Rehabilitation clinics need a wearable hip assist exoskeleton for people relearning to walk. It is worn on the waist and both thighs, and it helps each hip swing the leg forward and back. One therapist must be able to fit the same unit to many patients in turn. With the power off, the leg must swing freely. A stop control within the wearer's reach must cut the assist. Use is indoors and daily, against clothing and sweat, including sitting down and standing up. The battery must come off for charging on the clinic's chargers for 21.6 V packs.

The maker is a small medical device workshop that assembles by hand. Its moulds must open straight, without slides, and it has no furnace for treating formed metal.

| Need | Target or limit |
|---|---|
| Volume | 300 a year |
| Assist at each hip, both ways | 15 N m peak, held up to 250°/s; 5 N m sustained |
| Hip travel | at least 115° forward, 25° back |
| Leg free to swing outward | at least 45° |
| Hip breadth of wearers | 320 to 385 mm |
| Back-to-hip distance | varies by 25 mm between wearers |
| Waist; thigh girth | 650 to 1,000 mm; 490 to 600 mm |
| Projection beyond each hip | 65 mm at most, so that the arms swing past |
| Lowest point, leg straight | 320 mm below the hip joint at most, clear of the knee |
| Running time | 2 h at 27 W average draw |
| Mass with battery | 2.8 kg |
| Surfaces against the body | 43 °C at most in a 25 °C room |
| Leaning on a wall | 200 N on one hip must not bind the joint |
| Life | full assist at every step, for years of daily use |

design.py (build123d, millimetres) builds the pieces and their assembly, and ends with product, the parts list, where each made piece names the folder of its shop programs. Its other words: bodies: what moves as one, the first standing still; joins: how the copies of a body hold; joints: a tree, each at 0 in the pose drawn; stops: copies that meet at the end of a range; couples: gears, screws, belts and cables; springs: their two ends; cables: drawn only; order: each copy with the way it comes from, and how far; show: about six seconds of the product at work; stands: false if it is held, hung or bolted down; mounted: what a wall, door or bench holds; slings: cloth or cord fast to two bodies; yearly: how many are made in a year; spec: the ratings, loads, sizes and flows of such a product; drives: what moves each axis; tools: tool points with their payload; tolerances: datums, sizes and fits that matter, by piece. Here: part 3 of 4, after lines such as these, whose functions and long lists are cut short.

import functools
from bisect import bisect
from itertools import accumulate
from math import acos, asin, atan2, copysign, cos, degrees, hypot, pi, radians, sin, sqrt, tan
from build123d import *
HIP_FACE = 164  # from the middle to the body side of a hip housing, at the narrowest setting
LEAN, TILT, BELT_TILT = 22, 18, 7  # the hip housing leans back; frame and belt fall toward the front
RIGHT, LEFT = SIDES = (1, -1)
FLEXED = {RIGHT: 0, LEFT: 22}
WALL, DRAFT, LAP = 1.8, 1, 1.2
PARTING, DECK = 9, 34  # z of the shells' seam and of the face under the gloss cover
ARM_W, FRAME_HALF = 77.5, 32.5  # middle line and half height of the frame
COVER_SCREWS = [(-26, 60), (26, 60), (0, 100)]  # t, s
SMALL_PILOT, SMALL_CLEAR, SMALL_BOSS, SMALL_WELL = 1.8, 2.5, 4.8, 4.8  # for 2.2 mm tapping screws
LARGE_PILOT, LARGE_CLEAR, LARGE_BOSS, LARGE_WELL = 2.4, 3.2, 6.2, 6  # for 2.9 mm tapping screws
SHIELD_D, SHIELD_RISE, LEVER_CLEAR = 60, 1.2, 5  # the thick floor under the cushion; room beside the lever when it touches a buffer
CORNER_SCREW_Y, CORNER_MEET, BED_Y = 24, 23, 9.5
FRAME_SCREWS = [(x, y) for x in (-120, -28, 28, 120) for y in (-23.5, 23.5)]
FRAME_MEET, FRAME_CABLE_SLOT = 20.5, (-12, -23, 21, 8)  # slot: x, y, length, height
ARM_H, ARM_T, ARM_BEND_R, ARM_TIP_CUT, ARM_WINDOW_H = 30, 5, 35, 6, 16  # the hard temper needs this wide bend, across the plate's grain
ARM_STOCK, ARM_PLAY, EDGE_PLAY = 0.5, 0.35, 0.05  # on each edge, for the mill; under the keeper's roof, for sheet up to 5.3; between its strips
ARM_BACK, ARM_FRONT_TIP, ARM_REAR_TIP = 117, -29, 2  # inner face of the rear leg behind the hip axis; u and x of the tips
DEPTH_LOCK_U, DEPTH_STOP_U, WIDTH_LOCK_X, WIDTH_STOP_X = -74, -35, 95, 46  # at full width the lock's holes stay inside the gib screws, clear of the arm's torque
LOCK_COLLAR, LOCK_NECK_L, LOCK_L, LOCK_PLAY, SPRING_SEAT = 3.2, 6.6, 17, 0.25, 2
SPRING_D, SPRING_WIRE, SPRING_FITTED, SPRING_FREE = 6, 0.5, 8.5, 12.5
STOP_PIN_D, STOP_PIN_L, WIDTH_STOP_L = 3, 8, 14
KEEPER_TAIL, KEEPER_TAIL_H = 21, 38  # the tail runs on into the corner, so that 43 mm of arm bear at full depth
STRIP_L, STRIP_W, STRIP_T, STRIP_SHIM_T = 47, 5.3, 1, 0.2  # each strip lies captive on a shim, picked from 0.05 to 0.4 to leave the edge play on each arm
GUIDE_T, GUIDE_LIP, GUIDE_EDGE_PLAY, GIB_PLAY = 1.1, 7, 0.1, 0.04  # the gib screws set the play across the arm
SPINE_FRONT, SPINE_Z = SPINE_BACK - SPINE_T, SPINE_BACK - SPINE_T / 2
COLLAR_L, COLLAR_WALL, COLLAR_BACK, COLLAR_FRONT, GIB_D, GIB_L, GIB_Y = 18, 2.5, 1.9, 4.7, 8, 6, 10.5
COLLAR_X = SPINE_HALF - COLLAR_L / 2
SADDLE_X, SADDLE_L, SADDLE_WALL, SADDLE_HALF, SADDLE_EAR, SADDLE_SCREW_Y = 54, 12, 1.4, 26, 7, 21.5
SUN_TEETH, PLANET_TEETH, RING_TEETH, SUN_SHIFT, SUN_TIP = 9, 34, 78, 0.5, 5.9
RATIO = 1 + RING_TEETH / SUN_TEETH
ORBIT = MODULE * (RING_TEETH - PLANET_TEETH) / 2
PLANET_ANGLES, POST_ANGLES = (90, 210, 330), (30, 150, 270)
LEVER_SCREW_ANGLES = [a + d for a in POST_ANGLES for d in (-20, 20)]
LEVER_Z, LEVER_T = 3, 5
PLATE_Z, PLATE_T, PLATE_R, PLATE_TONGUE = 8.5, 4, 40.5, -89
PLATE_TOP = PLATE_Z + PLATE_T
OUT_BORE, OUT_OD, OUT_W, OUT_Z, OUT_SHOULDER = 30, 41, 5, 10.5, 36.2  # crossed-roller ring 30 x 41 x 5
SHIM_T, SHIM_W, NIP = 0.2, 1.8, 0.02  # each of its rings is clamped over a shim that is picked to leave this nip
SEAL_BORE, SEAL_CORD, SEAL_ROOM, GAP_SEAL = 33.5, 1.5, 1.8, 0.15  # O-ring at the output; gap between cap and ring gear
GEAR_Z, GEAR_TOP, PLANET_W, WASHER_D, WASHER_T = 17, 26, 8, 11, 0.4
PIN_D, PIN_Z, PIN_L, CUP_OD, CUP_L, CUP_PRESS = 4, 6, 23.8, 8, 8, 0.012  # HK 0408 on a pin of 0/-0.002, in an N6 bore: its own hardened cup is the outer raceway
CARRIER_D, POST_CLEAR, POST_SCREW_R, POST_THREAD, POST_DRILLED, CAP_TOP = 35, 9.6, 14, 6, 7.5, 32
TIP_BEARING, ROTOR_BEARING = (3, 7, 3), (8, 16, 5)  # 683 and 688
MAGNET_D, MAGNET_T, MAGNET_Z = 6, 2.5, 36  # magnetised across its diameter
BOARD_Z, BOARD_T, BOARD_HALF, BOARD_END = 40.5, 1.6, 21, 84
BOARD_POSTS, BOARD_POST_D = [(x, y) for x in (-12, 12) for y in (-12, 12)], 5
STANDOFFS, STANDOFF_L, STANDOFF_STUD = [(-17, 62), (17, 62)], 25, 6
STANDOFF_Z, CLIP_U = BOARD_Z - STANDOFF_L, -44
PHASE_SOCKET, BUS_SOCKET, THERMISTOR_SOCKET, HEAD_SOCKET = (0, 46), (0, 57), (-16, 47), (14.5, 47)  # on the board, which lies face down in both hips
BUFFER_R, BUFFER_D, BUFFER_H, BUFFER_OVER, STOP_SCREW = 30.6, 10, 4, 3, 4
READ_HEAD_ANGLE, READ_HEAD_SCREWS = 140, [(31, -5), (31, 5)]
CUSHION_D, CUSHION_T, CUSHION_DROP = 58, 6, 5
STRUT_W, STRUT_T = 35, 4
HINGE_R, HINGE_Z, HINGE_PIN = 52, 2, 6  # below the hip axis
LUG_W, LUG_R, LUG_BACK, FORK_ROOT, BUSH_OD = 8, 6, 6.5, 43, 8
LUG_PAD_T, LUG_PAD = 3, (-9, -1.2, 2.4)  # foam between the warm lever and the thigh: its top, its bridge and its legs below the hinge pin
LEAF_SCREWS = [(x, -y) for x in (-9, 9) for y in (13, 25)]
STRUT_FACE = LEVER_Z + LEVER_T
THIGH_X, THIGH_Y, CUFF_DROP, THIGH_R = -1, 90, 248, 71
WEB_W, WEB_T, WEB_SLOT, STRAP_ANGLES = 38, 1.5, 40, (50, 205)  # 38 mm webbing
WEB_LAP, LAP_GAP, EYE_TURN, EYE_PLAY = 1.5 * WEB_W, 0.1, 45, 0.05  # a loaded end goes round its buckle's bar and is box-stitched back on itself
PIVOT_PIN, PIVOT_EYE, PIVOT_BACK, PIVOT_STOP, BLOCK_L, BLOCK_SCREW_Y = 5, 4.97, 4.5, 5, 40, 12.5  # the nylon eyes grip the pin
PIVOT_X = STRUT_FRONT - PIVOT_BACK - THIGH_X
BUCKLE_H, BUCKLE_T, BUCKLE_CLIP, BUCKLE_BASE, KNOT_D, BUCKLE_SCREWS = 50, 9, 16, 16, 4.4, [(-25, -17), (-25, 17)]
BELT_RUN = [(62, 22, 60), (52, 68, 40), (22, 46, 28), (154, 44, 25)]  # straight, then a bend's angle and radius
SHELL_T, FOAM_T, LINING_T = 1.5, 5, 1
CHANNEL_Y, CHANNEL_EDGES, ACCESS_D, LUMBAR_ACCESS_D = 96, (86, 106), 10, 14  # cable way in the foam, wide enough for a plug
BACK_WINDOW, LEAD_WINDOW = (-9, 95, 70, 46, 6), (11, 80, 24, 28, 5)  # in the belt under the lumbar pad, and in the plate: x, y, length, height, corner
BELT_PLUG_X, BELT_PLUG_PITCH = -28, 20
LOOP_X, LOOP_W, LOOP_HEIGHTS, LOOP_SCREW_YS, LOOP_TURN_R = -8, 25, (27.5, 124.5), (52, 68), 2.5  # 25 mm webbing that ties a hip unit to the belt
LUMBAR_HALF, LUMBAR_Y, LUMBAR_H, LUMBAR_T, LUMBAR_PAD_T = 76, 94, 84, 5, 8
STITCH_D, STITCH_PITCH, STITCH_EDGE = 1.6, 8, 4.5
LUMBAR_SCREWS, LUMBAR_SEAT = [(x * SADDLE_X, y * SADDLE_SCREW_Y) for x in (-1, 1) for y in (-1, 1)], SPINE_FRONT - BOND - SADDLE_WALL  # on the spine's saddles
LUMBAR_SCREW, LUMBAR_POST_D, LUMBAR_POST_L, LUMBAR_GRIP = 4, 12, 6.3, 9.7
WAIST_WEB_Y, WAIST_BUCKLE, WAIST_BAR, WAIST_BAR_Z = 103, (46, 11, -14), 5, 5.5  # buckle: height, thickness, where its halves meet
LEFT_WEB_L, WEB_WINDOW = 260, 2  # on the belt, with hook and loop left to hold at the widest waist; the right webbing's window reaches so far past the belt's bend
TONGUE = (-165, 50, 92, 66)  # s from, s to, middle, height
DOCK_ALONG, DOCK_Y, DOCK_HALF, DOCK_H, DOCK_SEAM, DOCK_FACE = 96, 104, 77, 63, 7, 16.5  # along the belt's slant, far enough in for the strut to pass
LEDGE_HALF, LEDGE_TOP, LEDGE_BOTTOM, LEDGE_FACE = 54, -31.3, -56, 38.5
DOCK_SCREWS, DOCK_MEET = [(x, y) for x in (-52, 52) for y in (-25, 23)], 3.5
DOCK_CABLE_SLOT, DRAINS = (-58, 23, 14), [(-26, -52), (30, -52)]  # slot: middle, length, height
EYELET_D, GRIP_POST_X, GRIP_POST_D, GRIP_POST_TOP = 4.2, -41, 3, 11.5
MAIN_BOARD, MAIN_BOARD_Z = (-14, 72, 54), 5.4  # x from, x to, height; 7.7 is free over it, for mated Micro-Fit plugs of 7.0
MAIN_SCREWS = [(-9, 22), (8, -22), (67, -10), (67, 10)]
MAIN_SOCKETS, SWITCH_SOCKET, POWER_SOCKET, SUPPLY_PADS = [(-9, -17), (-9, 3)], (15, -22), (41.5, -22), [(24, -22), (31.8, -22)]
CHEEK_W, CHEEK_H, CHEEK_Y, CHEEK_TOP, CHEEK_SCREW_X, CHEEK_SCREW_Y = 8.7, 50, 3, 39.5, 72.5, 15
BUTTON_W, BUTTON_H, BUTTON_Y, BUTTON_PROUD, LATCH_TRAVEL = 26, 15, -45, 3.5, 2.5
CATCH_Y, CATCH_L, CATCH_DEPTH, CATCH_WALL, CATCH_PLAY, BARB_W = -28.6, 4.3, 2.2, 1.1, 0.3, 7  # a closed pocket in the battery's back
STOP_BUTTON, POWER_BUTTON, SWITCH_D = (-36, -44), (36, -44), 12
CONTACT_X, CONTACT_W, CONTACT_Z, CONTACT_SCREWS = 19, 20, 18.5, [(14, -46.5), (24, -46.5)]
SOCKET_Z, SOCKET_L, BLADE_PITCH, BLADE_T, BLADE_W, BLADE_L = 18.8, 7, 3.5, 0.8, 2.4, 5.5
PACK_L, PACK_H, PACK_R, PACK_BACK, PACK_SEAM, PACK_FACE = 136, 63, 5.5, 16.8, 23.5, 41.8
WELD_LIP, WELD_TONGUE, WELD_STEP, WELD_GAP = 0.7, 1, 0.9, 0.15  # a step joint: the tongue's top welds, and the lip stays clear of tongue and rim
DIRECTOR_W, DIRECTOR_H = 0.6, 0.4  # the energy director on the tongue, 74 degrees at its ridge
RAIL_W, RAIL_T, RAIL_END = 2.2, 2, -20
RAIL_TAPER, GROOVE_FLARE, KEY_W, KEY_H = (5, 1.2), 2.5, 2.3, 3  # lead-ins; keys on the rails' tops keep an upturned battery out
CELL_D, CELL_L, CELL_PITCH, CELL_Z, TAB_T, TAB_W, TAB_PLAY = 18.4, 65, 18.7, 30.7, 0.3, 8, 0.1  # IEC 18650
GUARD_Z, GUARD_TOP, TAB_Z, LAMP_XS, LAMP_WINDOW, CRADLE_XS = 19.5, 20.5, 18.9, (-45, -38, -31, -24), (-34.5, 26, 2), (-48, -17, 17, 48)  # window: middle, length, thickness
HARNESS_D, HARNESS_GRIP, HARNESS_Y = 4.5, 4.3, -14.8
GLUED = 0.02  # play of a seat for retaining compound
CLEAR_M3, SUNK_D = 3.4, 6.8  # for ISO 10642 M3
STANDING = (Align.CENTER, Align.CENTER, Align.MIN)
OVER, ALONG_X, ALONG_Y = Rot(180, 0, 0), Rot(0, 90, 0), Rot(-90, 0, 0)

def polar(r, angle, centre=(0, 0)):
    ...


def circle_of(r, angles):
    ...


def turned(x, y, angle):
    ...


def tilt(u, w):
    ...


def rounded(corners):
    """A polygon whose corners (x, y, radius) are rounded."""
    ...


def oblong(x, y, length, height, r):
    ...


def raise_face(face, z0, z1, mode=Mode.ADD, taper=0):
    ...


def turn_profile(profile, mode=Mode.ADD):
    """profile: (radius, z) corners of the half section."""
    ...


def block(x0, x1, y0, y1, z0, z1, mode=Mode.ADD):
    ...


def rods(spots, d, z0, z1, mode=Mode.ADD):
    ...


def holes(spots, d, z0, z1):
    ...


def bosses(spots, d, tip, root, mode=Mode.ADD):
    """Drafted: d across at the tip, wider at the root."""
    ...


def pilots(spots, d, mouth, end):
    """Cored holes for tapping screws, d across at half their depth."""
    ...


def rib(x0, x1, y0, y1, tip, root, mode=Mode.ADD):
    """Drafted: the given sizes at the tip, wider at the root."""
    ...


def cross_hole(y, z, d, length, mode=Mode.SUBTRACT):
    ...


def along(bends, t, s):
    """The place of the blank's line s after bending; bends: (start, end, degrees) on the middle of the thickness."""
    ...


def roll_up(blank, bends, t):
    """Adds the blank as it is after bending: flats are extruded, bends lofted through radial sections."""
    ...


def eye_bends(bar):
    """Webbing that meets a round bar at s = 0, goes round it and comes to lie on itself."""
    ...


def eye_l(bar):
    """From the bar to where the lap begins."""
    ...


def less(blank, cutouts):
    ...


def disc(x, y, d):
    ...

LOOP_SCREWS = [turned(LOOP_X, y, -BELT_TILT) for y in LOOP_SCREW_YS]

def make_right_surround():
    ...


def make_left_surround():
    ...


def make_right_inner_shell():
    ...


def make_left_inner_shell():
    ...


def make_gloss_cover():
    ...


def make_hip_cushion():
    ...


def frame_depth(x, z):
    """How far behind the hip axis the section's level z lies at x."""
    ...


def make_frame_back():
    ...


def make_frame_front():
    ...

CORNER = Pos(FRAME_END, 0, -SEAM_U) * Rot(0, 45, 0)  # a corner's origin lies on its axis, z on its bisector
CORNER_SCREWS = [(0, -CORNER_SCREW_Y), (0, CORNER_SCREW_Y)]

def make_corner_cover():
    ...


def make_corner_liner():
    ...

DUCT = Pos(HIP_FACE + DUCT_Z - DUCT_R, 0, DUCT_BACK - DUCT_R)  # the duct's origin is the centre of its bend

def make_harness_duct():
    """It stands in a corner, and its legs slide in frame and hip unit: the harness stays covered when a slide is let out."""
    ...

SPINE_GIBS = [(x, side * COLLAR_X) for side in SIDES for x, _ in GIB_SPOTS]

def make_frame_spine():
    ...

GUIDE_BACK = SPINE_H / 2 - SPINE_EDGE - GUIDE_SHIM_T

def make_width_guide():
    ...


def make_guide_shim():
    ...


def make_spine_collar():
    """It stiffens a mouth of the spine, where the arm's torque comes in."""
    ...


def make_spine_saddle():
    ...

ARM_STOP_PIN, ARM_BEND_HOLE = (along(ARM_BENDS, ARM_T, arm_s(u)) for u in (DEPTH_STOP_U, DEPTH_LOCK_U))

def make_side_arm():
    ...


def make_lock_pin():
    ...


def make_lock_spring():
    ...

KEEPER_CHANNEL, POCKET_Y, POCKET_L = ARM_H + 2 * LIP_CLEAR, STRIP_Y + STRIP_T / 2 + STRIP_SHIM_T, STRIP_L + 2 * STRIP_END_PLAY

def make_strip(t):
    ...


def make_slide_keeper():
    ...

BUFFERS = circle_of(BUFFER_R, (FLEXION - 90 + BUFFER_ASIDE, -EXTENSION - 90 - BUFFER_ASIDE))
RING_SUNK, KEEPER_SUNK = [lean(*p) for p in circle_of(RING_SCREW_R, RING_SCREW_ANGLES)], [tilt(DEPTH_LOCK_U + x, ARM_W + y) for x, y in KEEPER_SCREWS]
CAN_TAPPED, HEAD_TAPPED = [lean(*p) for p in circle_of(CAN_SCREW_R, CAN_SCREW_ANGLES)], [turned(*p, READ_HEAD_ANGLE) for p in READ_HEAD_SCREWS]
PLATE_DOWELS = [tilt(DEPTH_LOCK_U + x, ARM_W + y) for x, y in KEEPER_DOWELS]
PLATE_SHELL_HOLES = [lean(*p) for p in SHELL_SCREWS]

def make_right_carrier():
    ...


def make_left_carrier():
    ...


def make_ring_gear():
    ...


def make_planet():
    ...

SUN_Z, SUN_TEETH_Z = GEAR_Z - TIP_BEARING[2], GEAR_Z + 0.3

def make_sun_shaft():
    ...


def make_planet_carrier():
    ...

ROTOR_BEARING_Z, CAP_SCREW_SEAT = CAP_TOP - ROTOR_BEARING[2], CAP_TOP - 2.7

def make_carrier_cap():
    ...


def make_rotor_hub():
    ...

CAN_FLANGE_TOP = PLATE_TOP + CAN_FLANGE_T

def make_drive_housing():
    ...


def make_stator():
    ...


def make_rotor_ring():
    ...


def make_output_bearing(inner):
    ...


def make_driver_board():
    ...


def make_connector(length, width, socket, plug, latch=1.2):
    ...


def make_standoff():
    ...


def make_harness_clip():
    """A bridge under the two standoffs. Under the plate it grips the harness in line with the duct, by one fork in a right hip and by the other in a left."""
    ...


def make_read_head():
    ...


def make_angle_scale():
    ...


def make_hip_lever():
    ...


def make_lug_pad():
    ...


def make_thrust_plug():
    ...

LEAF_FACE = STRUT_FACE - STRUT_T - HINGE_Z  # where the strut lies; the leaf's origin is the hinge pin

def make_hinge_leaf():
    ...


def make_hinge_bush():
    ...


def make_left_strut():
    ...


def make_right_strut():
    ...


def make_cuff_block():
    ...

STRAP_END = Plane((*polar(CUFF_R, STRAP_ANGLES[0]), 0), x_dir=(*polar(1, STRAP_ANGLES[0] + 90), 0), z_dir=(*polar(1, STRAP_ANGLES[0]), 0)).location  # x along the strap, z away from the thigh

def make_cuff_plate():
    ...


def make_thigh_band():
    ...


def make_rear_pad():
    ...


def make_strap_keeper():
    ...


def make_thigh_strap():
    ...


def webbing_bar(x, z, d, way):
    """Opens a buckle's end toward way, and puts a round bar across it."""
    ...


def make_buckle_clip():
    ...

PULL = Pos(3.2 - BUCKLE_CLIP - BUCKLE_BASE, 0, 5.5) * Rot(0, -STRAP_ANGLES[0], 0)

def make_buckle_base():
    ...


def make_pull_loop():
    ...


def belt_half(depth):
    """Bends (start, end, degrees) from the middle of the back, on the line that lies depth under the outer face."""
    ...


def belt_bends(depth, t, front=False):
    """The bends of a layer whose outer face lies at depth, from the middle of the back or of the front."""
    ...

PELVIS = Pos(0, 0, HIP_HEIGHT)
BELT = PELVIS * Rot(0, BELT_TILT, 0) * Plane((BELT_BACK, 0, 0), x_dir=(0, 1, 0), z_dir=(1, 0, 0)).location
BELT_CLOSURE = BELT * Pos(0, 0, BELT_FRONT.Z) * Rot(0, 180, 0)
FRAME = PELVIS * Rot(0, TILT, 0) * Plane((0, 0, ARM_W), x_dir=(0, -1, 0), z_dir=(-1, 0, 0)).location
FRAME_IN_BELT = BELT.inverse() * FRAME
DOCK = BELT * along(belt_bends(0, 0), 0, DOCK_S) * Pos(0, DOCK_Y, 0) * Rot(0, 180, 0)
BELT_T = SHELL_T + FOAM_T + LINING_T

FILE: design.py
def make_lumbar_plate():
    vents = [oblong(x, LUMBAR_Y + y, 4, 22, 1.9) for x in (-39, -32, 32, 39) for y in (-22, 22)]
    blank = rounded([(way * x, LUMBAR_Y + y, r) for way in (1, -1) for x, y, r in [(50, -LUMBAR_H / 2, 30), (LUMBAR_HALF, 12 - LUMBAR_H / 2, 0), (LUMBAR_HALF, LUMBAR_H / 2 - 12, 0), (50, LUMBAR_H / 2, 30)][::way]])
    stitches = [(k * STITCH_PITCH, way * (LUMBAR_H / 2 - STITCH_EDGE)) for k in range(-5, 6) for way in (1, -1)]
    stitches += [(way * (LUMBAR_HALF - STITCH_EDGE), k * STITCH_PITCH) for k in range(-3, 4) for way in (1, -1)]
    bends = belt_bends(-LUMBAR_T, LUMBAR_T)
    with BuildPart() as part:
        with Locations(Pos(0, 0, LUMBAR_T) * FRAME_IN_BELT):
            rods(LUMBAR_SCREWS, LUMBAR_POST_D, LUMBAR_SEAT - LUMBAR_POST_L, LUMBAR_SEAT)
            rods(LUMBAR_SCREWS, LUMBAR_POST_D + 6, LUMBAR_SEAT - 25, LUMBAR_SEAT - LUMBAR_POST_L)
        split(bisect_by=Plane.XY.offset(2), keep=Keep.BOTTOM)
        roll_up(less(blank, [*vents, oblong(*LEAD_WINDOW)]), bends, LUMBAR_T)
        with Locations(*[along(bends, LUMBAR_T, s) * Pos(0, LUMBAR_Y + y, LUMBAR_T / 2) for s, y in stitches]):
            Cylinder(STITCH_D / 2, LUMBAR_T + 1, mode=Mode.SUBTRACT)
        with Locations(Pos(0, 0, LUMBAR_T) * FRAME_IN_BELT):
            holes(LUMBAR_SCREWS, LUMBAR_POST_D + 0.6, LUMBAR_SEAT - 25, LUMBAR_SEAT - LUMBAR_GRIP)
            holes(LUMBAR_SCREWS, LUMBAR_SCREW + 0.5, LUMBAR_SEAT - LUMBAR_GRIP, LUMBAR_SEAT)
    return part.part


# A loop's middle is screwed to the hip unit; its ends fold over the belt's edges and hold on the lining by hook and loop, wherever the slides are set
LOOP_MIDDLE, LOOP_DEPTH = sum(LOOP_HEIGHTS) / 2, HIP_FACE - along(belt_half(0), 0, belt_half(0)[1][1]).position.X + BELT_T
LOOP_LEG, LOOP_TURN = LOOP_HEIGHTS[1] - LOOP_MIDDLE + WEB_T / 2 - LOOP_TURN_R, pi / 2 * LOOP_TURN_R
LOOP_BENDS = [(*sorted((way * s, way * (s + LOOP_TURN))), 90) for s in (LOOP_LEG, LOOP_LEG + LOOP_TURN + LOOP_DEPTH - 2 * LOOP_TURN_R) for way in (1, -1)]


def loop_blank():
    return less(oblong(0, 0, 2 * (LOOP_BENDS[2][1] + LOOP_LEG - 1), LOOP_W, 3), [disc(y - LOOP_MIDDLE, 0, CLEAR_M3) for y in LOOP_SCREW_YS])


def make_belt_loop():
    with BuildPart() as part:
        roll_up(loop_blank(), LOOP_BENDS, WEB_T)
    return part.part


# From the middle of the front, x toward the wearer's right
def tongue_blank():
    s0, s1, y, height = TONGUE
    return oblong((s0 + s1) / 2, y, s1 - s0, height, 0)


def make_belt_tongue():
    with BuildPart() as part:
        roll_up(tongue_blank(), belt_bends(BELT_T, SHELL_T, True), SHELL_T)
    return part.part


EYE_BAR = Pos(0, 0, WEB_T + EYE_PLAY + WAIST_BAR / 2)  # from where a waist webbing begins to go round it


def webbing_place(side):
    """Where a waist webbing meets its bar, and how far it has run straight on from the belt's slant: the right one from behind the shell, the left one from its face."""
    slant = along(belt_bends(0, 0, True), 0, side * belt_bends(0, 0, True)[len(BELT_RUN) - 1][1]) * Pos(0, WAIST_WEB_Y, SHELL_T * (side == RIGHT))
    slant *= Rot(0, 0, 180) if side == RIGHT else OVER
    free = ((slant * EYE_BAR).position.Z + WAIST_BAR_Z) / sin(radians(BELT_RUN[-1][1]))
    return slant * Pos(free, 0, 0), free


def webbing_bends(side):
    """The left one follows the belt back round the wearer's side."""
    bends, start = eye_bends(WAIST_BAR), -webbing_place(side)[1]
    for k in (-1, -2) if side == LEFT else ():
        (straight, _, _), (_, angle, r) = BELT_RUN[k], BELT_RUN[k - 1]
        end = start - straight
        start = end - radians(angle) * (r + WEB_T / 2)
        bends.append((start, end, -angle))
    return bends


def webbing_blank(side):
    """The right one's lap is sewn to the shell; the left one runs on along the belt."""
    free, eye = webbing_place(side)[1], eye_bends(WAIST_BAR)[-1][1]
    start = -free - (WEB_WINDOW + WEB_LAP if side == RIGHT else LEFT_WEB_L)
    end = eye + (-start - eye_l(WAIST_BAR) if side == RIGHT else WEB_LAP)
    return oblong((start + end) / 2, 0, end - start, WEB_W, 0)


def make_webbing(side):
    with BuildPart() as part:
        roll_up(webbing_blank(side), webbing_bends(side), WEB_T)
    return part.part


def make_waist_buckle(side):
    """A side-release buckle, its socket on the right; z = 0 is the belt's outer face."""
    (height, t, meet), bar = WAIST_BUCKLE, (webbing_place(side)[0] * EYE_BAR).position.X
    end = bar + side * (WAIST_BAR / 2 + 1.5)
    with BuildPart() as part:
        raise_face(oblong((meet + end) / 2, 0, abs(end - meet), height, 3), 0, t)
        fillet(part.edges().group_by(Axis.Z)[-1], 2)
        webbing_bar(bar, WAIST_BAR_Z, WAIST_BAR, side)
        for y0, y1 in ((-19, -13), (-3, 3), (13, 19)):
            block(meet, meet + 20, y0, y1, 3.5, 8.5, Mode.SUBTRACT if side == RIGHT else Mode.ADD)
        if side == RIGHT:
            holes([(meet + 13, way * (height / 2 + 3)) for way in (1, -1)], 16, 0, t)
    return part.part


# ---------------------------------------------------------------- Dock and battery
def dock_outline(inset=0):
    half, top, ledge, bottom = DOCK_HALF - inset, DOCK_H / 2 - inset, LEDGE_HALF - inset, LEDGE_BOTTOM + inset
    return rounded([(way * x, y, r) for way in (1, -1) for x, y, r in [(ledge, bottom, 9 - inset), (ledge, -top, 3 + inset), (half, -top, 9 - inset), (half, top, 9 - inset)][::way]])


def pan(face, rim, floor, edge):
    """A drafted body from its rim to a floor with a rounded edge."""
    with BuildPart() as part:
        raise_face(face, rim, floor, taper=DRAFT)
        fillet(part.faces().sort_by(Axis.Z)[-1 if floor > rim else 0].edges(), edge)
    return part.part


def dock_base_body(depth):
    return pan(dock_outline(depth), DOCK_SEAM, depth, 2.9 - depth)


def dock_cover_body(depth):
    ledge = oblong(0, (LEDGE_TOP + LEDGE_BOTTOM + 0.4) / 2, 2 * (LEDGE_HALF - 0.4 - depth), LEDGE_TOP - LEDGE_BOTTOM - 0.4 - 2 * depth, 9 - depth)
    return pan(dock_outline(depth), DOCK_SEAM, DOCK_FACE - depth, 2.5 - depth) + pan(ledge, DOCK_SEAM, LEDGE_FACE - depth, 3.5 - depth)


LATCH_SPIGOT, LATCH_BACK, LATCH_NOSE = 9, WALL + LATCH_TRAVEL, LEDGE_FACE + BUTTON_PROUD
CHEEK_SCREWS = [(way * CHEEK_SCREW_X, CHEEK_Y + k * CHEEK_SCREW_Y) for way in (1, -1) for k in (1, -1)]


def dock_lead(side):
    """Where a harness passes its grip posts, and its height in the belt."""
    level = CHANNEL_Y - side * 2.5 - DOCK_Y
    return (2 * MAIN_SOCKETS[SIDES.index(side)][1] + level) / 3, level


def make_dock_base():
    grips = [(GRIP_POST_X, dock_lead(side)[0] + way * ((HARNESS_GRIP + GRIP_POST_D) / 2 + 0.05)) for side in SIDES for way in (1, -1)]
    with BuildPart() as part:
        add(dock_base_body(0) - dock_base_body(WALL))
        raise_face(less(dock_outline(WALL / 2 + 0.1), [dock_outline(WALL)]), DOCK_SEAM, DOCK_SEAM + LAP)
        rods(DOCK_SCREWS, LARGE_BOSS + 0.6, WALL, DOCK_MEET)
        holes(DOCK_SCREWS, LARGE_CLEAR, 0, DOCK_MEET)
        rods(MAIN_SCREWS, SMALL_BOSS, WALL, MAIN_BOARD_Z)
        pilots(MAIN_SCREWS, SMALL_PILOT, MAIN_BOARD_Z, 0)
        bosses(grips, GRIP_POST_D, GRIP_POST_TOP, WALL)
        bosses(CONTACT_SCREWS, SMALL_BOSS, CONTACT_Z, WALL)
        pilots(CONTACT_SCREWS, SMALL_PILOT, CONTACT_Z, CONTACT_Z - 11)
        bosses([(0, BUTTON_Y)], LATCH_SPIGOT + 3.2, LATCH_BACK + 2.5, WALL)
        bosses([(0, BUTTON_Y)], LATCH_SPIGOT + 0.5, WALL, LATCH_BACK + 2.5, Mode.SUBTRACT)
        raise_face(oblong(DOCK_CABLE_SLOT[0], CHANNEL_Y - DOCK_Y, *DOCK_CABLE_SLOT[1:], 5), 0, WALL, Mode.SUBTRACT)
        holes(DRAINS, 2, 0, WALL + 0.1)
    return part.part


def ledge_window():
    """Where the blades stand out of the ledge; the plug's body fills it."""
    with BuildPart() as part:
        rib(CONTACT_X - CONTACT_W / 2 - 0.1, CONTACT_X + CONTACT_W / 2 + 0.1, LEDGE_TOP - 4, BLADE_L - PACK_H / 2 + 0.4, PACK_SEAM + 0.7, DOCK_SEAM + 3)
    return part.part


def catch_outline(more=0):
    return oblong(0, CATCH_Y + CATCH_L / 2, BARB_W + 1.2 + 2 * more, CATCH_L + 2 * more, 0.3 + more)


def make_dock_cover():
    with BuildPart() as part:
        add(dock_cover_body(0) - dock_cover_body(WALL))
        raise_face(dock_outline(WALL / 2 + 0.04), DOCK_SEAM - 1, DOCK_SEAM + LAP + 0.2, Mode.SUBTRACT)
        bosses(DOCK_SCREWS, LARGE_BOSS, DOCK_MEET, DOCK_FACE - 1)
        pilots(DOCK_SCREWS, LARGE_PILOT, DOCK_MEET, DOCK_FACE - 1.6)
        holes(CHEEK_SCREWS, SMALL_CLEAR, DOCK_FACE - WALL - 0.5, DOCK_FACE)
        holes([STOP_BUTTON, POWER_BUTTON], SWITCH_D + 0.2, LEDGE_FACE - WALL - 1, LEDGE_FACE)
        raise_face(oblong(0, BUTTON_Y, BUTTON_W + 0.6, BUTTON_H + 0.6, 4.3), LEDGE_FACE - WALL - 1, LEDGE_FACE, Mode.SUBTRACT)
        raise_face(catch_outline(), DOCK_FACE - WALL - 0.5, DOCK_FACE, Mode.SUBTRACT)
        add(ledge_window(), mode=Mode.SUBTRACT)
    return part.part


def make_dock_cheek():
    inner, middle, half = DOCK_HALF - CHEEK_W, DOCK_HALF - CHEEK_W / 2 - 0.2, RAIL_T / 2 + 0.25
    flank = [(CHEEK_H / 2, half + GROOVE_FLARE), (CHEEK_H / 2 - GROOVE_FLARE / tan(radians(25)), half)]
    groove = rounded([(i * y, PACK_SEAM - RAIL_T / 2 + j * z, 0) for i, j in ((1, 1), (-1, 1), (-1, -1), (1, -1)) for y, z in flank[:: i * j]])
    with BuildPart() as part:
        side = rounded([(-CHEEK_H / 2, DOCK_FACE, 0), (CHEEK_H / 2, DOCK_FACE, 0), (CHEEK_H / 2, CHEEK_TOP, 4), (-CHEEK_H / 2, CHEEK_TOP, 4)])
        extrude(Plane.YZ.offset(inner) * side, amount=2 * (middle - inner))
        fillet(part.faces().sort_by(Axis.X)[-1].edges().filter_by_position(Axis.Z, DOCK_FACE + 1, CHEEK_TOP), 2.5)
        extrude(Plane.YZ.offset(inner) * groove, amount=PACK_L / 2 + RAIL_W + 0.3 - inner, mode=Mode.SUBTRACT)
        holes([(CHEEK_SCREW_X, way * CHEEK_SCREW_Y) for way in (1, -1)], SMALL_PILOT, DOCK_FACE, DOCK_FACE + 8.5)
    return part.part


def make_release_button():
    """Its arm runs up behind the dock's face, through which the barb stands."""
    top, catch, tip = DOCK_FACE - WALL - 0.2, CATCH_Y + CATCH_PLAY, PACK_BACK + CATCH_DEPTH - 0.4
    end, arm = CATCH_Y + CATCH_L - CATCH_PLAY, top - 3
    with BuildPart() as part:
        raise_face(oblong(0, BUTTON_Y, BUTTON_W, BUTTON_H, 4), LEDGE_FACE - WALL - 2, LATCH_NOSE)
        fillet(part.edges().group_by(Axis.Z)[-1], 1.5)
        raise_face(oblong(0, BUTTON_Y, BUTTON_W + 4, BUTTON_H - 3, 2), LEDGE_FACE - WALL - 2, LEDGE_FACE - WALL)
        side = [(BUTTON_Y - 3, LEDGE_FACE - WALL - 2), (BUTTON_Y - 3, arm), (end, arm), (end, DOCK_FACE), (catch + 0.5, tip), (catch, tip), (catch, top), (LEDGE_TOP - 3, top), (BUTTON_Y + 5, LEDGE_FACE - WALL - 2)]
        extrude(Plane.YZ * rounded([(*p, 0) for p in side]), amount=BARB_W / 2, both=True)
        rods([(0, BUTTON_Y)], LATCH_SPIGOT, LATCH_BACK, top)
        holes([(0, BUTTON_Y)], SPRING_D + 0.6, LATCH_BACK, WALL + SPRING_FITTED)
    return part.part


def main_board_outline():
    x0, x1, height = MAIN_BOARD
    return less(oblong((x0 + x1) / 2, 0, x1 - x0, height, 3), [oblong(x, y + copysign(4, y), 9, 17, 4) for x, y in DOCK_SCREWS if x > 0])


def make_main_board():
    with BuildPart() as part:
        raise_face(main_board_outline(), 0, BOARD_T)
        holes(MAIN_SCREWS, SMALL_CLEAR, 0, BOARD_T)
        holes([(x - 0.3, y + way * 3.85) for x, y in MAIN_SOCKETS for way in (1, -1)], 3, 0, BOARD_T)  # pegs of Micro-Fit 43650
        holes(SUPPLY_PADS, 2.1, 0, BOARD_T)
    return part.part


def make_push_switch(pins):
    with BuildPart() as part:
        turn_profile([(0, -17), (5, -17), (5, -12), (SWITCH_D / 2, -12), (SWITCH_D / 2, 0), (7, 0), (7, 0.5), (6, 1.3), (4.7, 1.3), (4.7, 0.8), (4.3, 0.8), (4.3, 1.3), (0, 1.3)])
        for x, y in pins:
            block(x - 0.25, x + 0.25, y - 1, y + 1, -21, -17)
    return part.part


def make_eyelet():
    with BuildPart() as part:
        turn_profile([(LARGE_CLEAR / 2, -SHELL_T), (EYELET_D / 2, -SHELL_T), (EYELET_D / 2, 0), (4, 0), (4, 0.5), (LARGE_CLEAR / 2, 0.5)])
    return part.part


def make_switch_nut():
    with BuildPart() as part:
        with BuildSketch():
            RegularPolygon(7, 6, major_radius=False)
            Circle(SWITCH_D / 2, mode=Mode.SUBTRACT)
        extrude(amount=2)
    return part.part


BLADE_XS, BLADE_Z = [CONTACT_X + BLADE_PITCH * k for k in range(-2, 3)], (SOCKET_Z + PACK_SEAM) / 2


def make_battery_socket():
    """The live half: it lies flush in the battery's underside, its contacts deep in flared slots."""
    mouth, back = -PACK_H / 2, SOCKET_L - PACK_H / 2
    slot = rounded([(way * x, mouth + y, 0) for way in (1, -1) for x, y in [(BLADE_T / 2 + 0.5, 0), (BLADE_T / 2 + 0.02, 1.5), (BLADE_T / 2 + 0.02, SOCKET_L - 1)][::way]])
    with BuildPart() as part:
        block(CONTACT_X - CONTACT_W / 2, CONTACT_X + CONTACT_W / 2, mouth, back, SOCKET_Z, PACK_SEAM)
        chamfer(part.edges().group_by(Axis.Z)[-1].sort_by(Axis.Y)[-1], 1.4)
        block(BLADE_XS[0] - 1, BLADE_XS[-1] + 1, back, back + 3.5, GUARD_TOP, GUARD_TOP + 0.6)
        for x in BLADE_XS:
            raise_face(Pos(x, 0) * slot, BLADE_Z - BLADE_W / 2 - 0.4, BLADE_Z + BLADE_W / 2 + 0.4, Mode.SUBTRACT)
    return part.part


def make_battery_plug():
    """The dock's half, whose blades are dead without the battery."""
    x0, x1, top = CONTACT_X - CONTACT_W / 2, CONTACT_X + CONTACT_W / 2, -PACK_H / 2 - 0.3
    with BuildPart() as part:
        block(x0, x1, -43, top, DOCK_FACE - WALL, PACK_SEAM + 0.6)
        block(x0, x1, top, BLADE_L - PACK_H / 2 + 0.3, DOCK_FACE - WALL, DOCK_FACE)
        block(x0, x1, -49.5, -43, CONTACT_Z, CONTACT_Z + 1.6)
        holes(CONTACT_SCREWS, SMALL_CLEAR, CONTACT_Z, CONTACT_Z + 2)
        for x in BLADE_XS:
            block(x - BLADE_T / 2, x + BLADE_T / 2, top, BLADE_L - PACK_H / 2, BLADE_Z - BLADE_W / 2, BLADE_Z + BLADE_W / 2)
    return part.part


def pack_outline(inset=0):
    return oblong(0, 0, PACK_L - 2 * inset, PACK_H - 2 * inset, PACK_R - inset)


def pack_body(front, depth):
    return pan(pack_outline(depth), PACK_SEAM, PACK_FACE - depth, 3 - depth) if front else pan(pack_outline(depth), PACK_SEAM, PACK_BACK + depth, 2.1 - depth)


def pack_notches():
    """Ways through the rim for the socket and the lamps' window, which are bonded in."""
    middle, length, _ = LAMP_WINDOW
    with BuildPart() as part:
        rib(CONTACT_X - CONTACT_W / 2 - GLUED, CONTACT_X + CONTACT_W / 2 + GLUED, -PACK_H / 2 - 2, 3 - PACK_H / 2, SOCKET_Z, PACK_SEAM + 2)
        rib(middle - length / 2 - GLUED, middle + length / 2 + GLUED, PACK_H / 2 - 3, PACK_H / 2 + 2, GUARD_TOP, PACK_SEAM + 2)
    return part.part


def lamp_window_blank():
    return oblong(0, 0, LAMP_WINDOW[1], PACK_SEAM - GUARD_TOP, 0)


def make_lamp_window():
    with BuildPart() as part:
        raise_face(lamp_window_blank(), 0, LAMP_WINDOW[2])
    return part.part


def weld_tongue(moulded):
    """As moulded it carries the energy director, which the weld melts down and spreads over its top."""
    top = PACK_SEAM + WELD_STEP - moulded * DIRECTOR_W * DIRECTOR_H / 2 / WELD_TONGUE
    with BuildPart() as part:
        raise_face(less(pack_outline(WALL - WELD_TONGUE), [pack_outline(WALL)]), PACK_SEAM, top)
        if moulded:
            ridge = pack_outline(WALL - WELD_TONGUE / 2).outer_wire()
            across = Plane((0, (PACK_H + WELD_TONGUE) / 2 - WALL, top), x_dir=(0, 1, 0), z_dir=(1, 0, 0))
            sweep(across * rounded([(-DIRECTOR_W / 2, 0, 0), (DIRECTOR_W / 2, 0, 0), (0, DIRECTOR_H, 0)]), Pos(0, 0, top) * ridge)
    return part.part


def make_battery_back(moulded=False):
    rail_top, key_top = CHEEK_Y + CHEEK_H / 2 + 0.4, PACK_H / 2 - 0.2
    rail = [(RAIL_END, PACK_SEAM), (RAIL_END, PACK_SEAM - RAIL_T + RAIL_TAPER[1]), (RAIL_END + RAIL_TAPER[0], PACK_SEAM - RAIL_T), (rail_top, PACK_SEAM - RAIL_T), (rail_top, PACK_SEAM)]
    with BuildPart() as part:
        extrude(Plane.YZ * rounded([(*p, 0) for p in rail]), amount=PACK_L / 2 + RAIL_W, both=True)
        raise_face(oblong(0, RAIL_END + PACK_H / 2, PACK_L + 2 * RAIL_W, PACK_H, 2), PACK_BACK, PACK_SEAM, Mode.INTERSECT)
        raise_face(oblong(0, (rail_top + key_top) / 2, PACK_L + 2 * (RAIL_W + KEY_W), key_top - rail_top, 0.8), PACK_SEAM - KEY_H, PACK_SEAM)
        add(pack_body(False, 0))
        add(pack_body(False, WALL), mode=Mode.SUBTRACT)
        add(weld_tongue(moulded))
        for x in CRADLE_XS:
            block(x - 0.6, x + 0.6, -22, 22, PACK_BACK + WALL, GUARD_Z)
        raise_face(catch_outline(CATCH_WALL + 0.2), PACK_BACK + WALL - 0.4, PACK_BACK + CATCH_DEPTH + CATCH_WALL)
        raise_face(catch_outline(), PACK_BACK, PACK_BACK + CATCH_DEPTH, Mode.SUBTRACT)
        add(pack_notches(), mode=Mode.SUBTRACT)
    return part.part


def make_battery_front():
    with BuildPart() as part:
        for x in CRADLE_XS:
            rib(x - 0.5, x + 0.5, 1.2 - PACK_H / 2, PACK_H / 2 - 1.2, CELL_Z + 3, PACK_FACE - 1.5)
        for row in (-1, 0, 1):
            cross_hole(row * CELL_PITCH, CELL_Z - (CELL_PITCH - CELL_D) / 2, CELL_PITCH, PACK_L)
        add(pack_body(True, 0) - pack_body(True, WALL))
        raise_face(pack_outline(WELD_LIP), PACK_SEAM - 1, PACK_SEAM + WELD_STEP, Mode.SUBTRACT)
        split(bisect_by=Plane.XY.offset(PACK_SEAM + WELD_GAP))
    return part.part


CELL_ROWS = [(1, 1), (0, -1), (-1, 1)]  # row, and the way that its poles point
CELL_END = CELL_L + TAB_T  # where two cells meet, each has a tab of its own, and the two lie back to back
TAB_PLACES = [(-CELL_END - TAB_T, CELL_PITCH), *((x, row * CELL_PITCH) for row, way in CELL_ROWS for x in (-TAB_T, 0)[::way]), (CELL_END, -CELL_PITCH)]
LINK_PLACES = [(CELL_END, CELL_PITCH / 2), (-CELL_END - TAB_T, -CELL_PITCH / 2)]


def make_protection_board():
    """The cells' tabs pass through its slots, the middle ones in pairs, and are soldered from behind, before it goes into the case."""
    with BuildPart() as part:
        raise_face(oblong(0, 0, 2 * (CELL_END + TAB_T) + 0.7, 54, 3), GUARD_Z, GUARD_TOP)
        block(-BARB_W, CONTACT_X + CONTACT_W / 2 + 0.3, -PACK_H / 2, CATCH_Y + CATCH_L + CATCH_WALL + 0.5, GUARD_Z, GUARD_TOP, Mode.SUBTRACT)
        for x, y in TAB_PLACES + LINK_PLACES:
            x0, x1 = x - TAB_PLAY - 2 * (x < -1), x + TAB_T + TAB_PLAY + 2 * (x > 1)
            block(x0, x1, y - TAB_W / 2 - 0.2, y + TAB_W / 2 + 0.2, GUARD_Z, GUARD_TOP, Mode.SUBTRACT)
        for x, y, length in ((-32, 1, 12), (32, 1, 10), (28, -1, 6), (37, -1, 6), (-32, -1, 10)):
            block(x - length / 2, x + length / 2, y * CELL_PITCH / 2 - 2.5, y * CELL_PITCH / 2 + 2.5, GUARD_TOP, GUARD_TOP + 2)
        for x in LAMP_XS:
            block(x - 1.5, x + 1.5, 25, PACK_H / 2 - LAMP_WINDOW[2] - 0.3, GUARD_TOP, PACK_SEAM - 0.1)
    return part.part


def make_cell():
    with BuildPart() as part:
        r = CELL_D / 2
        turn_profile([(0, 0), (r - 0.4, 0), (r, 0.5), (r, 63.3), (r - 0.4, 63.8), (3.3, 63.8), (3.3, CELL_L), (0, CELL_L)])
    return part.part


def tab_blank(link):
    """x along the row of cells' ends, y from the foot behind the board."""
    top, half = CELL_Z - TAB_Z + TAB_W / 2, TAB_W / 2
    corners = [(half, 0, 0), (half, top - TAB_W, 1), (CELL_PITCH / 2 + half, top - TAB_W, 1), (CELL_PITCH / 2 + half, top, 1)] if link else [(half, 0, 0), (half, top, 1)]
    return rounded([(way * x, y, r) for way in (1, -1) for x, y, r in corners[::way]])


def make_cell_tab(link):
    with BuildPart() as part:
        raise_face(tab_blank(link), 0, TAB_T)
    return part.part


CELL_PAD, CELL_PAD_T = (14, 48), 1.5  # squeezed by a third


def make_cell_pad():
    with BuildPart() as part:
        raise_face(oblong(0, 0, *CELL_PAD, 1), 0, CELL_PAD_T)
    return part.part


# ---------------------------------------------------------------- Standard parts
def make_screw(kind, d, length):
    r, tip = d / 2, [(0, -length), (0.38 * d, -length), (d / 2, 0.12 * d - length)]
    head, high, key = {
        ("ISO4762", 2): (3.8, 2, 1.5), ("ISO4762", 2.5): (4.5, 2.5, 2), ("ISO4762", 4): (7, 4, 3), ("ISO10642", 3): (6.72, 0, 2), ("ISO7380", 3): (5.7, 1.65, 2), ("ISO7380", 4): (7.6, 2.2, 2.5),
        ("ISO4026", 8): (8, 0, 4), ("ISO7045", 2): (4, 1.6, 0), ("ISO7045", 3): (5.6, 2.4, 0), ("TAPPING", 2.2): (4.2, 1.83, 0), ("TAPPING", 2.9): (5.5, 2.41, 0)}[kind, d]
    with BuildPart() as part:
        if kind == "TAPPING":
            tip = [(0, -length), (0.1 * d, -length), (r, 0.8 * d - length)]
        if kind == "ISO10642":
            turn_profile([*tip, (r, r - head / 2), (head / 2, 0), (0, 0)])
        elif kind == "ISO4026":
            turn_profile([*tip, (r, 0), (0, 0)])
        elif kind == "ISO7380":
            turn_profile([*tip, (r, 0), (head / 2, 0), (head / 2, 0.15 * high), (0.42 * head, 0.55 * high), (0.24 * head, high), (0, high)])
        elif key:
            turn_profile([*tip, (r, 0), (head / 2, 0), (head / 2, 0.9 * high), (0.46 * head, high), (0, high)])
        else:
            turn_profile([*tip, (r, 0), (head / 2, 0), (head / 2, 0.5 * high), (0.32 * head, high), (0, high)])
        if key:
            with BuildSketch(Plane.XY.offset(high)):
                RegularPolygon(key / 2, 6, major_radius=False)
            extrude(amount=-min(0.5 * d, 0.4 * length), mode=Mode.SUBTRACT)
        else:
            for x, y in ((0.22 * head, 0.25), (0.25, 0.22 * head)):
                block(-x, x, -y, y, 0.4 * high, high, Mode.SUBTRACT)
    return part.part


def make_dowel(d, length):
    with BuildPart() as part:
        Cylinder(d / 2, length, align=STANDING)
        chamfer(part.edges().filter_by(GeomType.CIRCLE), d / 10)
    return part.part


def make_ring(bore, outside, width, edge=0):
    with BuildPart() as part:
        Cylinder(outside / 2, width, align=STANDING)
        holes([(0, 0)], bore, 0, width)
        if edge:
            chamfer(part.edges().filter_by(GeomType.CIRCLE), edge)
    return part.part


def make_o_ring(bore, cord):
    with BuildPart() as part:
        Torus((bore + cord) / 2, cord / 2)
    return part.part


def make_ball_bearing(sizes, inner):
    bore, outside, width = sizes
    middle = bore + 0.32 * (outside - bore)
    return make_ring(bore, middle, width, 0.15) if inner else make_ring(middle + 0.3, outside, width, 0.25)


def make_magnet():
    with BuildPart() as part:
        Cylinder(MAGNET_D / 2, MAGNET_T, align=STANDING)
        chamfer(part.edges().filter_by(GeomType.CIRCLE), 0.15)
    return part.part


# ---------------------------------------------------------------- Where things go
HIP = {side: PELVIS * Plane((0, -side * HIP_FACE, 0), x_dir=(side, 0, 0), z_dir=(0, -side, 0)).location for side in SIDES}


def hip(side, x=0, y=0, z=0, turn=0):
    """A place in the right hip unit, or its mirror image in the left."""
    return HIP[side] * Pos(side * x, y, z) * Rot(0, 0, side * turn)


DRIVE = {side: hip(side, turn=LEAN) for side in SIDES}
BOARD = {side: DRIVE[side] * Pos(0, 0, BOARD_Z + BOARD_T) * Rot(0, 180, 0) for side in SIDES}
LEVER = {side: hip(side, turn=FLEXED[side]) for side in SIDES}
HINGE = {side: LEVER[side] * Pos(0, -HINGE_R, HINGE_Z) for side in SIDES}
CUFF = {side: PELVIS * Rot(0, -FLEXED[side], 0) * Pos(THIGH_X, -side * THIGH_Y, -CUFF_DROP) * (OVER if side == RIGHT else Pos()) for side in SIDES}
PIVOT = {side: CUFF[side] * Pos(PIVOT_X, 0, 0) * Rot(90, 0, 0) for side in SIDES}
FRAME_SIDE = {RIGHT: FRAME, LEFT: FRAME * Rot(0, 0, 180)}
SPINE = FRAME * Plane((0, 0, SPINE_Z), x_dir=(0, 1, 0), z_dir=(1, 0, 0)).location

ARM = {side: FRAME_SIDE[side] * Pos(WIDTH_LOCK_X, 0, ARM_BACK + ARM_T) * OVER for side in SIDES}
WIDTH_LOCK = {side: ARM[side] * Pos(0, 0, ARM_T) for side in SIDES}
DEPTH_LOCK = {side: hip(side, *tilt(DEPTH_LOCK_U, ARM_W), PLATE_TOP + ARM_T) for side in SIDES}
KEEPER = {side: hip(side, *tilt(DEPTH_LOCK_U, ARM_W), PLATE_TOP, -TILT) * Rot(0, 0, 90 - 90 * side) for side in SIDES}
BELT_PLUG = {side: BELT * Pos(BELT_PLUG_X, CHANNEL_Y - side * BELT_PLUG_PITCH / 2, 0) for side in SIDES}
MAIN = DOCK * Pos(0, 0, MAIN_BOARD_Z)
WAIST = BELT_CLOSURE * Pos(0, WAIST_WEB_Y, 0) * OVER


def planet_angle(side, angle):
    return side * (FLEXED[side] - LEAN) + angle


def planet_place(side, angle):
    a = planet_angle(side, angle)
    return DRIVE[side] * Pos(*polar(ORBIT, a)) * Rot(0, 0, a * (1 - RING_TEETH / PLANET_TEETH))


PLANETS = [planet_place(side, a) for side in SIDES for a in PLANET_ANGLES]
ROTOR = {side: DRIVE[side] * Rot(0, 0, planet_angle(side, PLANET_ANGLES[0]) * RATIO + 180 / SUN_TEETH) for side in SIDES}
CELL_PLACES = [Pos(way * x, row * CELL_PITCH, CELL_Z) * Rot(0, way * 90, 0) for row, way in CELL_ROWS for x in (-CELL_END, TAB_T)]
PHASE_PLUG, BUS_PLUG, SENSOR_PLUG, SWITCH_PLUG = (11.3, 5.2, 8, 8), (18.6, 4.4, 9.9, 7, 2.6), (8.2, 4.2, 4.3, 2.5), (5.8, 4.2, 4.3, 2.5)  # length, width, socket, plug, latch

if __name__ == "__main__":
    m3x10, m2x6, small_screw, large_screw = make_screw("ISO10642", 3, 10), make_screw("ISO4762", 2, 6), make_screw("TAPPING", 2.2, 9.5), make_screw("TAPPING", 2.9, 9.5)
    short_screw, small_dowel, lock_pin, spring = make_screw("TAPPING", 2.2, 6.5), make_dowel(STOP_PIN_D, STOP_PIN_L), make_lock_pin(), make_lock_spring()

    def copies(piece, places):
        return [place * piece for place in places]

    def both(places, offset=Pos()):
        return [places[side] * offset for side in SIDES]

    def spread(places, spots, z, turn=Pos()):
        return [places[side] * Pos(x, y, z) * turn for side in SIDES for x, y in spots]

    def on_hips(spots, z, turn=Pos()):
        return [hip(side, x, y, z) * turn for side in SIDES for x, y in spots]

    def in_pockets(y):
        return [KEEPER[side] * Pos(-KEEPER_TAIL / 2, way * y, (ARM_T + ARM_PLAY) / 2) * Rot(way * 90, 0, 0) for side in SIDES for way in (1, -1)]

    def upright(x, y):
        return DOCK * Plane((x, y, TAB_Z), x_dir=(0, 1, 0), z_dir=(1, 0, 0)).location

    assembly = Compound(children=[
        FRAME * make_frame_back(),  # Frame back-1
        FRAME * make_frame_front(),  # Frame front-1
        *copies(large_screw, [FRAME * Pos(x, y, frame_depth(x, FRAME_MEET) - 2) * OVER for x, y in FRAME_SCREWS]),  # Frame screw
        SPINE * make_frame_spine(),  # Frame spine-1
        *copies(make_width_guide(), [SPINE * Pos(0, ARM_BACK + ARM_T / 2 - SPINE_Z) * Rot(0, 0, turn) for turn in (0, 180)]),  # Width guide
        *copies(make_guide_shim(), [SPINE * Rot(0, 0, turn) * Pos(GUIDE_BACK, 0) * ALONG_X for turn in (0, 180)]),  # Guide shim
        *copies(make_spine_collar(), [SPINE * Pos(0, 0, side * COLLAR_X) for side in SIDES]),  # Spine collar
        *copies(make_spine_saddle(), [SPINE * Pos(0, 0, side * SADDLE_X) for side in SIDES]),  # Spine saddle
        *copies(make_screw("ISO4026", GIB_D, GIB_L), [FRAME * Pos(x, y, ARM_BACK - GIB_PLAY / 2 - GUIDE_T - GIB_L) * OVER for y, x in SPINE_GIBS]),  # Gib screw
        *copies(make_dowel(STOP_PIN_D, WIDTH_STOP_L), both(FRAME_SIDE, Pos(WIDTH_STOP_X, 0, SPINE_Z - WIDTH_STOP_L / 2))),  # Width stop
        *copies(make_side_arm(), both(ARM)),  # Side arm
        *copies(small_dowel, both(ARM, ARM_STOP_PIN)),  # Stop pin
        *copies(lock_pin, both(WIDTH_LOCK) + both(DEPTH_LOCK)),  # Lock pin
        *copies(spring, both(WIDTH_LOCK, Pos(0, 0, SPRING_SEAT)) + both(DEPTH_LOCK, Pos(0, 0, SPRING_SEAT)) + [DOCK * Pos(0, BUTTON_Y, WALL)]),  # Lock spring
        *copies(make_corner_cover(), both(FRAME_SIDE, CORNER)),  # Corner cover
        *copies(make_corner_liner(), both(FRAME_SIDE, CORNER)),  # Corner liner
        *copies(small_screw, [place * Pos(x, y, CORNER_MEET - 2) * OVER for place in both(FRAME_SIDE, CORNER) for x, y in CORNER_SCREWS]),  # Corner screw
        *copies(make_harness_duct(), [FRAME_SIDE[side] * Pos(0, side * HARNESS_Y, 0) * DUCT for side in SIDES]),  # Harness duct
        HIP[RIGHT] * make_right_carrier(),  # Right hip carrier-1
        HIP[LEFT] * make_left_carrier(),  # Left hip carrier-1
        *copies(make_slide_keeper(), both(KEEPER)),  # Slide keeper
        *copies(make_strip(STRIP_SHIM_T), in_pockets(POCKET_Y)),  # Strip shim
        *copies(make_strip(STRIP_T), in_pockets(POCKET_Y - STRIP_SHIM_T)),  # Slide strip
        *copies(small_dowel, on_hips(PLATE_DOWELS, PLATE_Z + 0.2)),  # Keeper dowel
        *copies(m3x10, on_hips(KEEPER_SUNK, PLATE_Z, OVER)),  # Keeper screw
        *copies(make_output_bearing(False), both(DRIVE, Pos(0, 0, OUT_Z))),  # Output bearing outer
        *copies(make_output_bearing(True), both(LEVER, Pos(0, 0, OUT_Z))),  # Output bearing inner
        *copies(make_ring(OUT_OD - 0.2 - 2 * SHIM_W, OUT_OD - 0.2, SHIM_T), both(DRIVE, Pos(0, 0, OUT_Z + OUT_W))),  # Outer shim
        *copies(make_ring(OUT_BORE + 0.2, OUT_BORE + 0.2 + 2 * SHIM_W, SHIM_T), both(LEVER, Pos(0, 0, OUT_Z + OUT_W))),  # Inner shim
        *copies(make_o_ring(SEAL_BORE, SEAL_CORD), both(LEVER, Pos(0, 0, OUT_Z - SEAL_ROOM / 2))),  # Output seal
        *copies(make_ring_gear(), both(DRIVE)),  # Ring gear
        *copies(make_screw("ISO10642", 3, 8), on_hips(RING_SUNK, PLATE_Z, OVER)),  # Ring screw
        *copies(make_stator(), both(DRIVE)),  # Stator
        *copies(make_planet_carrier(), both(LEVER)),  # Planet carrier
        *copies(make_dowel(PIN_D, PIN_L), [place * Pos(0, 0, PIN_Z) for place in PLANETS]),  # Planet pin
        *copies(make_ring(PIN_D + 0.1, WASHER_D, WASHER_T), [place * Pos(0, 0, z) for z in (GEAR_Z, GEAR_TOP - WASHER_T) for place in PLANETS]),  # Thrust washer
        *copies(make_ring(PIN_D + 0.02, CUP_OD, CUP_L, 0.3), [place * Pos(0, 0, (GEAR_Z + GEAR_TOP - CUP_L) / 2) for place in PLANETS]),  # Needle bearing
        *copies(make_planet(), [place * Pos(0, 0, (GEAR_Z + GEAR_TOP - PLANET_W) / 2) for place in PLANETS]),  # Planet
        *copies(make_carrier_cap(), both(LEVER)),  # Carrier cap
        *copies(make_screw("ISO4762", 2.5, 8), spread(LEVER, circle_of(POST_SCREW_R, POST_ANGLES), CAP_SCREW_SEAT)),  # Cap screw
        *copies(make_ball_bearing(TIP_BEARING, False), both(LEVER, Pos(0, 0, SUN_Z))),  # Sun bearing outer
        *copies(make_ball_bearing(TIP_BEARING, True), both(ROTOR, Pos(0, 0, SUN_Z))),  # Sun bearing inner
        *copies(make_ball_bearing(ROTOR_BEARING, False), both(LEVER, Pos(0, 0, ROTOR_BEARING_Z))),  # Rotor bearing outer
        *copies(make_ball_bearing(ROTOR_BEARING, True), both(ROTOR, Pos(0, 0, ROTOR_BEARING_Z))),  # Rotor bearing inner
        *copies(make_rotor_hub(), both(ROTOR)),  # Rotor hub
        *copies(make_rotor_ring(), both(ROTOR)),  # Rotor ring
        *copies(make_sun_shaft(), both(ROTOR)),  # Sun shaft
        *copies(make_magnet(), both(ROTOR, Pos(0, 0, MAGNET_Z))),  # Encoder magnet
        *copies(make_drive_housing(), both(DRIVE)),  # Drive housing
        *copies(m2x6, on_hips(CAN_TAPPED, CAN_FLANGE_TOP)),  # Housing screw
        *copies(make_harness_clip(), both(DRIVE)),  # Harness clip
        *copies(make_standoff(), spread(DRIVE, STANDOFFS, STANDOFF_Z)),  # Standoff
        *copies(make_driver_board(), both(BOARD)),  # Driver board
        *copies(make_connector(*PHASE_PLUG), spread(BOARD, [PHASE_SOCKET], BOARD_T)),  # Phase connector
        *copies(make_connector(*BUS_PLUG), spread(BOARD, [BUS_SOCKET], BOARD_T)),  # Bus connector
        *copies(make_connector(*SENSOR_PLUG), spread(BOARD, [HEAD_SOCKET], BOARD_T)),  # Sensor connector
        *copies(make_connector(*SWITCH_PLUG), spread(BOARD, [THERMISTOR_SOCKET], BOARD_T)),  # Thermistor connector
        *copies(make_screw("ISO7045", 2, 5), spread(DRIVE, BOARD_POSTS, BOARD_Z + BOARD_T)),  # Board screw
        *copies(make_screw("ISO7045", 3, 6), spread(DRIVE, STANDOFFS, BOARD_Z + BOARD_T)),  # Standoff screw
        *copies(make_screw("ISO4762", STOP_SCREW, 5), on_hips(BUFFERS, PLATE_Z, OVER)),  # Stop screw
        *copies(make_ring(6.75, BUFFER_D, BUFFER_H), on_hips(BUFFERS, PLATE_Z, OVER)),  # Stop buffer
        *copies(make_read_head(), [hip(side, turn=READ_HEAD_ANGLE - 90) * Rot(0, 0, 90) for side in SIDES]),  # Read head
        *copies(m2x6, on_hips(HEAD_TAPPED, PLATE_Z - 2, OVER)),  # Read head screw
        HIP[RIGHT] * make_right_surround(),  # Right surround-1
        HIP[LEFT] * make_left_surround(),  # Left surround-1
        *copies(make_gloss_cover(), both(DRIVE, Pos(0, 0, DECK))),  # Gloss cover
        *copies(small_screw, spread(DRIVE, COVER_SCREWS, DECK - WALL, OVER)),  # Cover screw
        HIP[RIGHT] * make_right_inner_shell(),  # Right inner shell-1
        HIP[LEFT] * make_left_inner_shell(),  # Left inner shell-1
        *copies(make_screw("TAPPING", 2.2, 16), on_hips(PLATE_SHELL_HOLES, PLATE_Z - 2, OVER)),  # Shell screw
        *copies(make_hip_cushion(), on_hips([(0, -CUSHION_DROP)], -SHIELD_RISE - CUSHION_T)),  # Hip cushion
        *copies(make_belt_loop(), [hip(side, *turned(LOOP_X, LOOP_MIDDLE, -BELT_TILT), 0, -BELT_TILT) * Rot(0, 0, 90) * OVER for side in SIDES]),  # Belt loop
        *copies(make_ring(3.2, 9, 0.8), on_hips(LOOP_SCREWS, -WEB_T, OVER)),  # Loop washer
        *copies(make_screw("ISO7380", 3, 16), on_hips(LOOP_SCREWS, -WEB_T - 0.8, OVER)),  # Loop screw
        *copies(make_hip_lever(), both(LEVER)),  # Hip lever
        *copies(make_screw("ISO10642", 3, 12), spread(LEVER, circle_of(ORBIT, LEVER_SCREW_ANGLES), LEVER_Z, OVER)),  # Lever screw
        *copies(make_thrust_plug(), both(LEVER)),  # Thrust plug
        *copies(make_lug_pad(), both(HINGE, Pos(0, 0, -LUG_R - LUG_PAD_T))),  # Lug pad
        *copies(make_angle_scale(), both(LEVER)),  # Angle scale
        *copies(make_hinge_bush(), [HINGE[side] * Rot(0, way * 90, 0) * Pos(0, 0, STRUT_W / 2 - LUG_W) for side in SIDES for way in (1, -1)]),  # Hinge bush
        *copies(make_dowel(HINGE_PIN, STRUT_W), both(HINGE, ALONG_X * Pos(0, 0, -STRUT_W / 2))),  # Hinge pin
        *copies(make_hinge_leaf(), both(HINGE)),  # Hinge leaf
        *copies(m3x10, spread(HINGE, LEAF_SCREWS, LEAF_FACE + STRUT_T)),  # Leaf screw
        LEVER[RIGHT] * Pos(0, 0, STRUT_FACE) * Rot(0, 180, 0) * make_right_strut(),  # Right strut-1
        LEVER[LEFT] * Pos(0, 0, STRUT_FACE) * Rot(0, 180, 0) * make_left_strut(),  # Left strut-1
        *copies(make_cuff_block(), both(PIVOT)),  # Cuff block
        *copies(m3x10, spread(PIVOT, [(PIVOT_BACK + STRUT_T, way * BLOCK_SCREW_Y) for way in (1, -1)], 0, ALONG_X)),  # Block screw
        *copies(make_dowel(PIVOT_PIN, 40), both(PIVOT, Pos(0, 0, -20))),  # Pivot pin
        *copies(make_cuff_plate(), both(CUFF)),  # Cuff plate
        *copies(make_thigh_band(), both(CUFF)),  # Thigh band
        *copies(make_rear_pad(), both(CUFF)),  # Rear pad
        *copies(make_thigh_strap(), both(CUFF, STRAP_END * Pos(0, 0, WEB_T) * OVER)),  # Thigh strap
        *copies(make_strap_keeper(), both(CUFF)),  # Strap keeper
        *copies(make_buckle_base(), both(CUFF, STRAP_END)),  # Buckle base
        *copies(make_buckle_clip(), both(CUFF, STRAP_END)),  # Buckle clip
        *copies(short_screw, [place * Pos(x, y, 1.6) for place in both(CUFF, STRAP_END) for x, y in BUCKLE_SCREWS]),  # Buckle screw
        *copies(make_pull_loop(), both(CUFF, STRAP_END * PULL)),  # Pull loop
        BELT * Pos(0, 0, -LUMBAR_T) * make_lumbar_plate(),  # Lumbar plate-1
        *copies(make_ring(4.3, LUMBAR_POST_D, 1), [FRAME * Pos(x, y, LUMBAR_SEAT - LUMBAR_GRIP) * OVER for x, y in LUMBAR_SCREWS]),  # Lumbar washer
        *copies(make_screw("ISO7380", LUMBAR_SCREW, 20), [FRAME * Pos(x, y, LUMBAR_SEAT - LUMBAR_GRIP - 1) * OVER for x, y in LUMBAR_SCREWS]),  # Lumbar screw
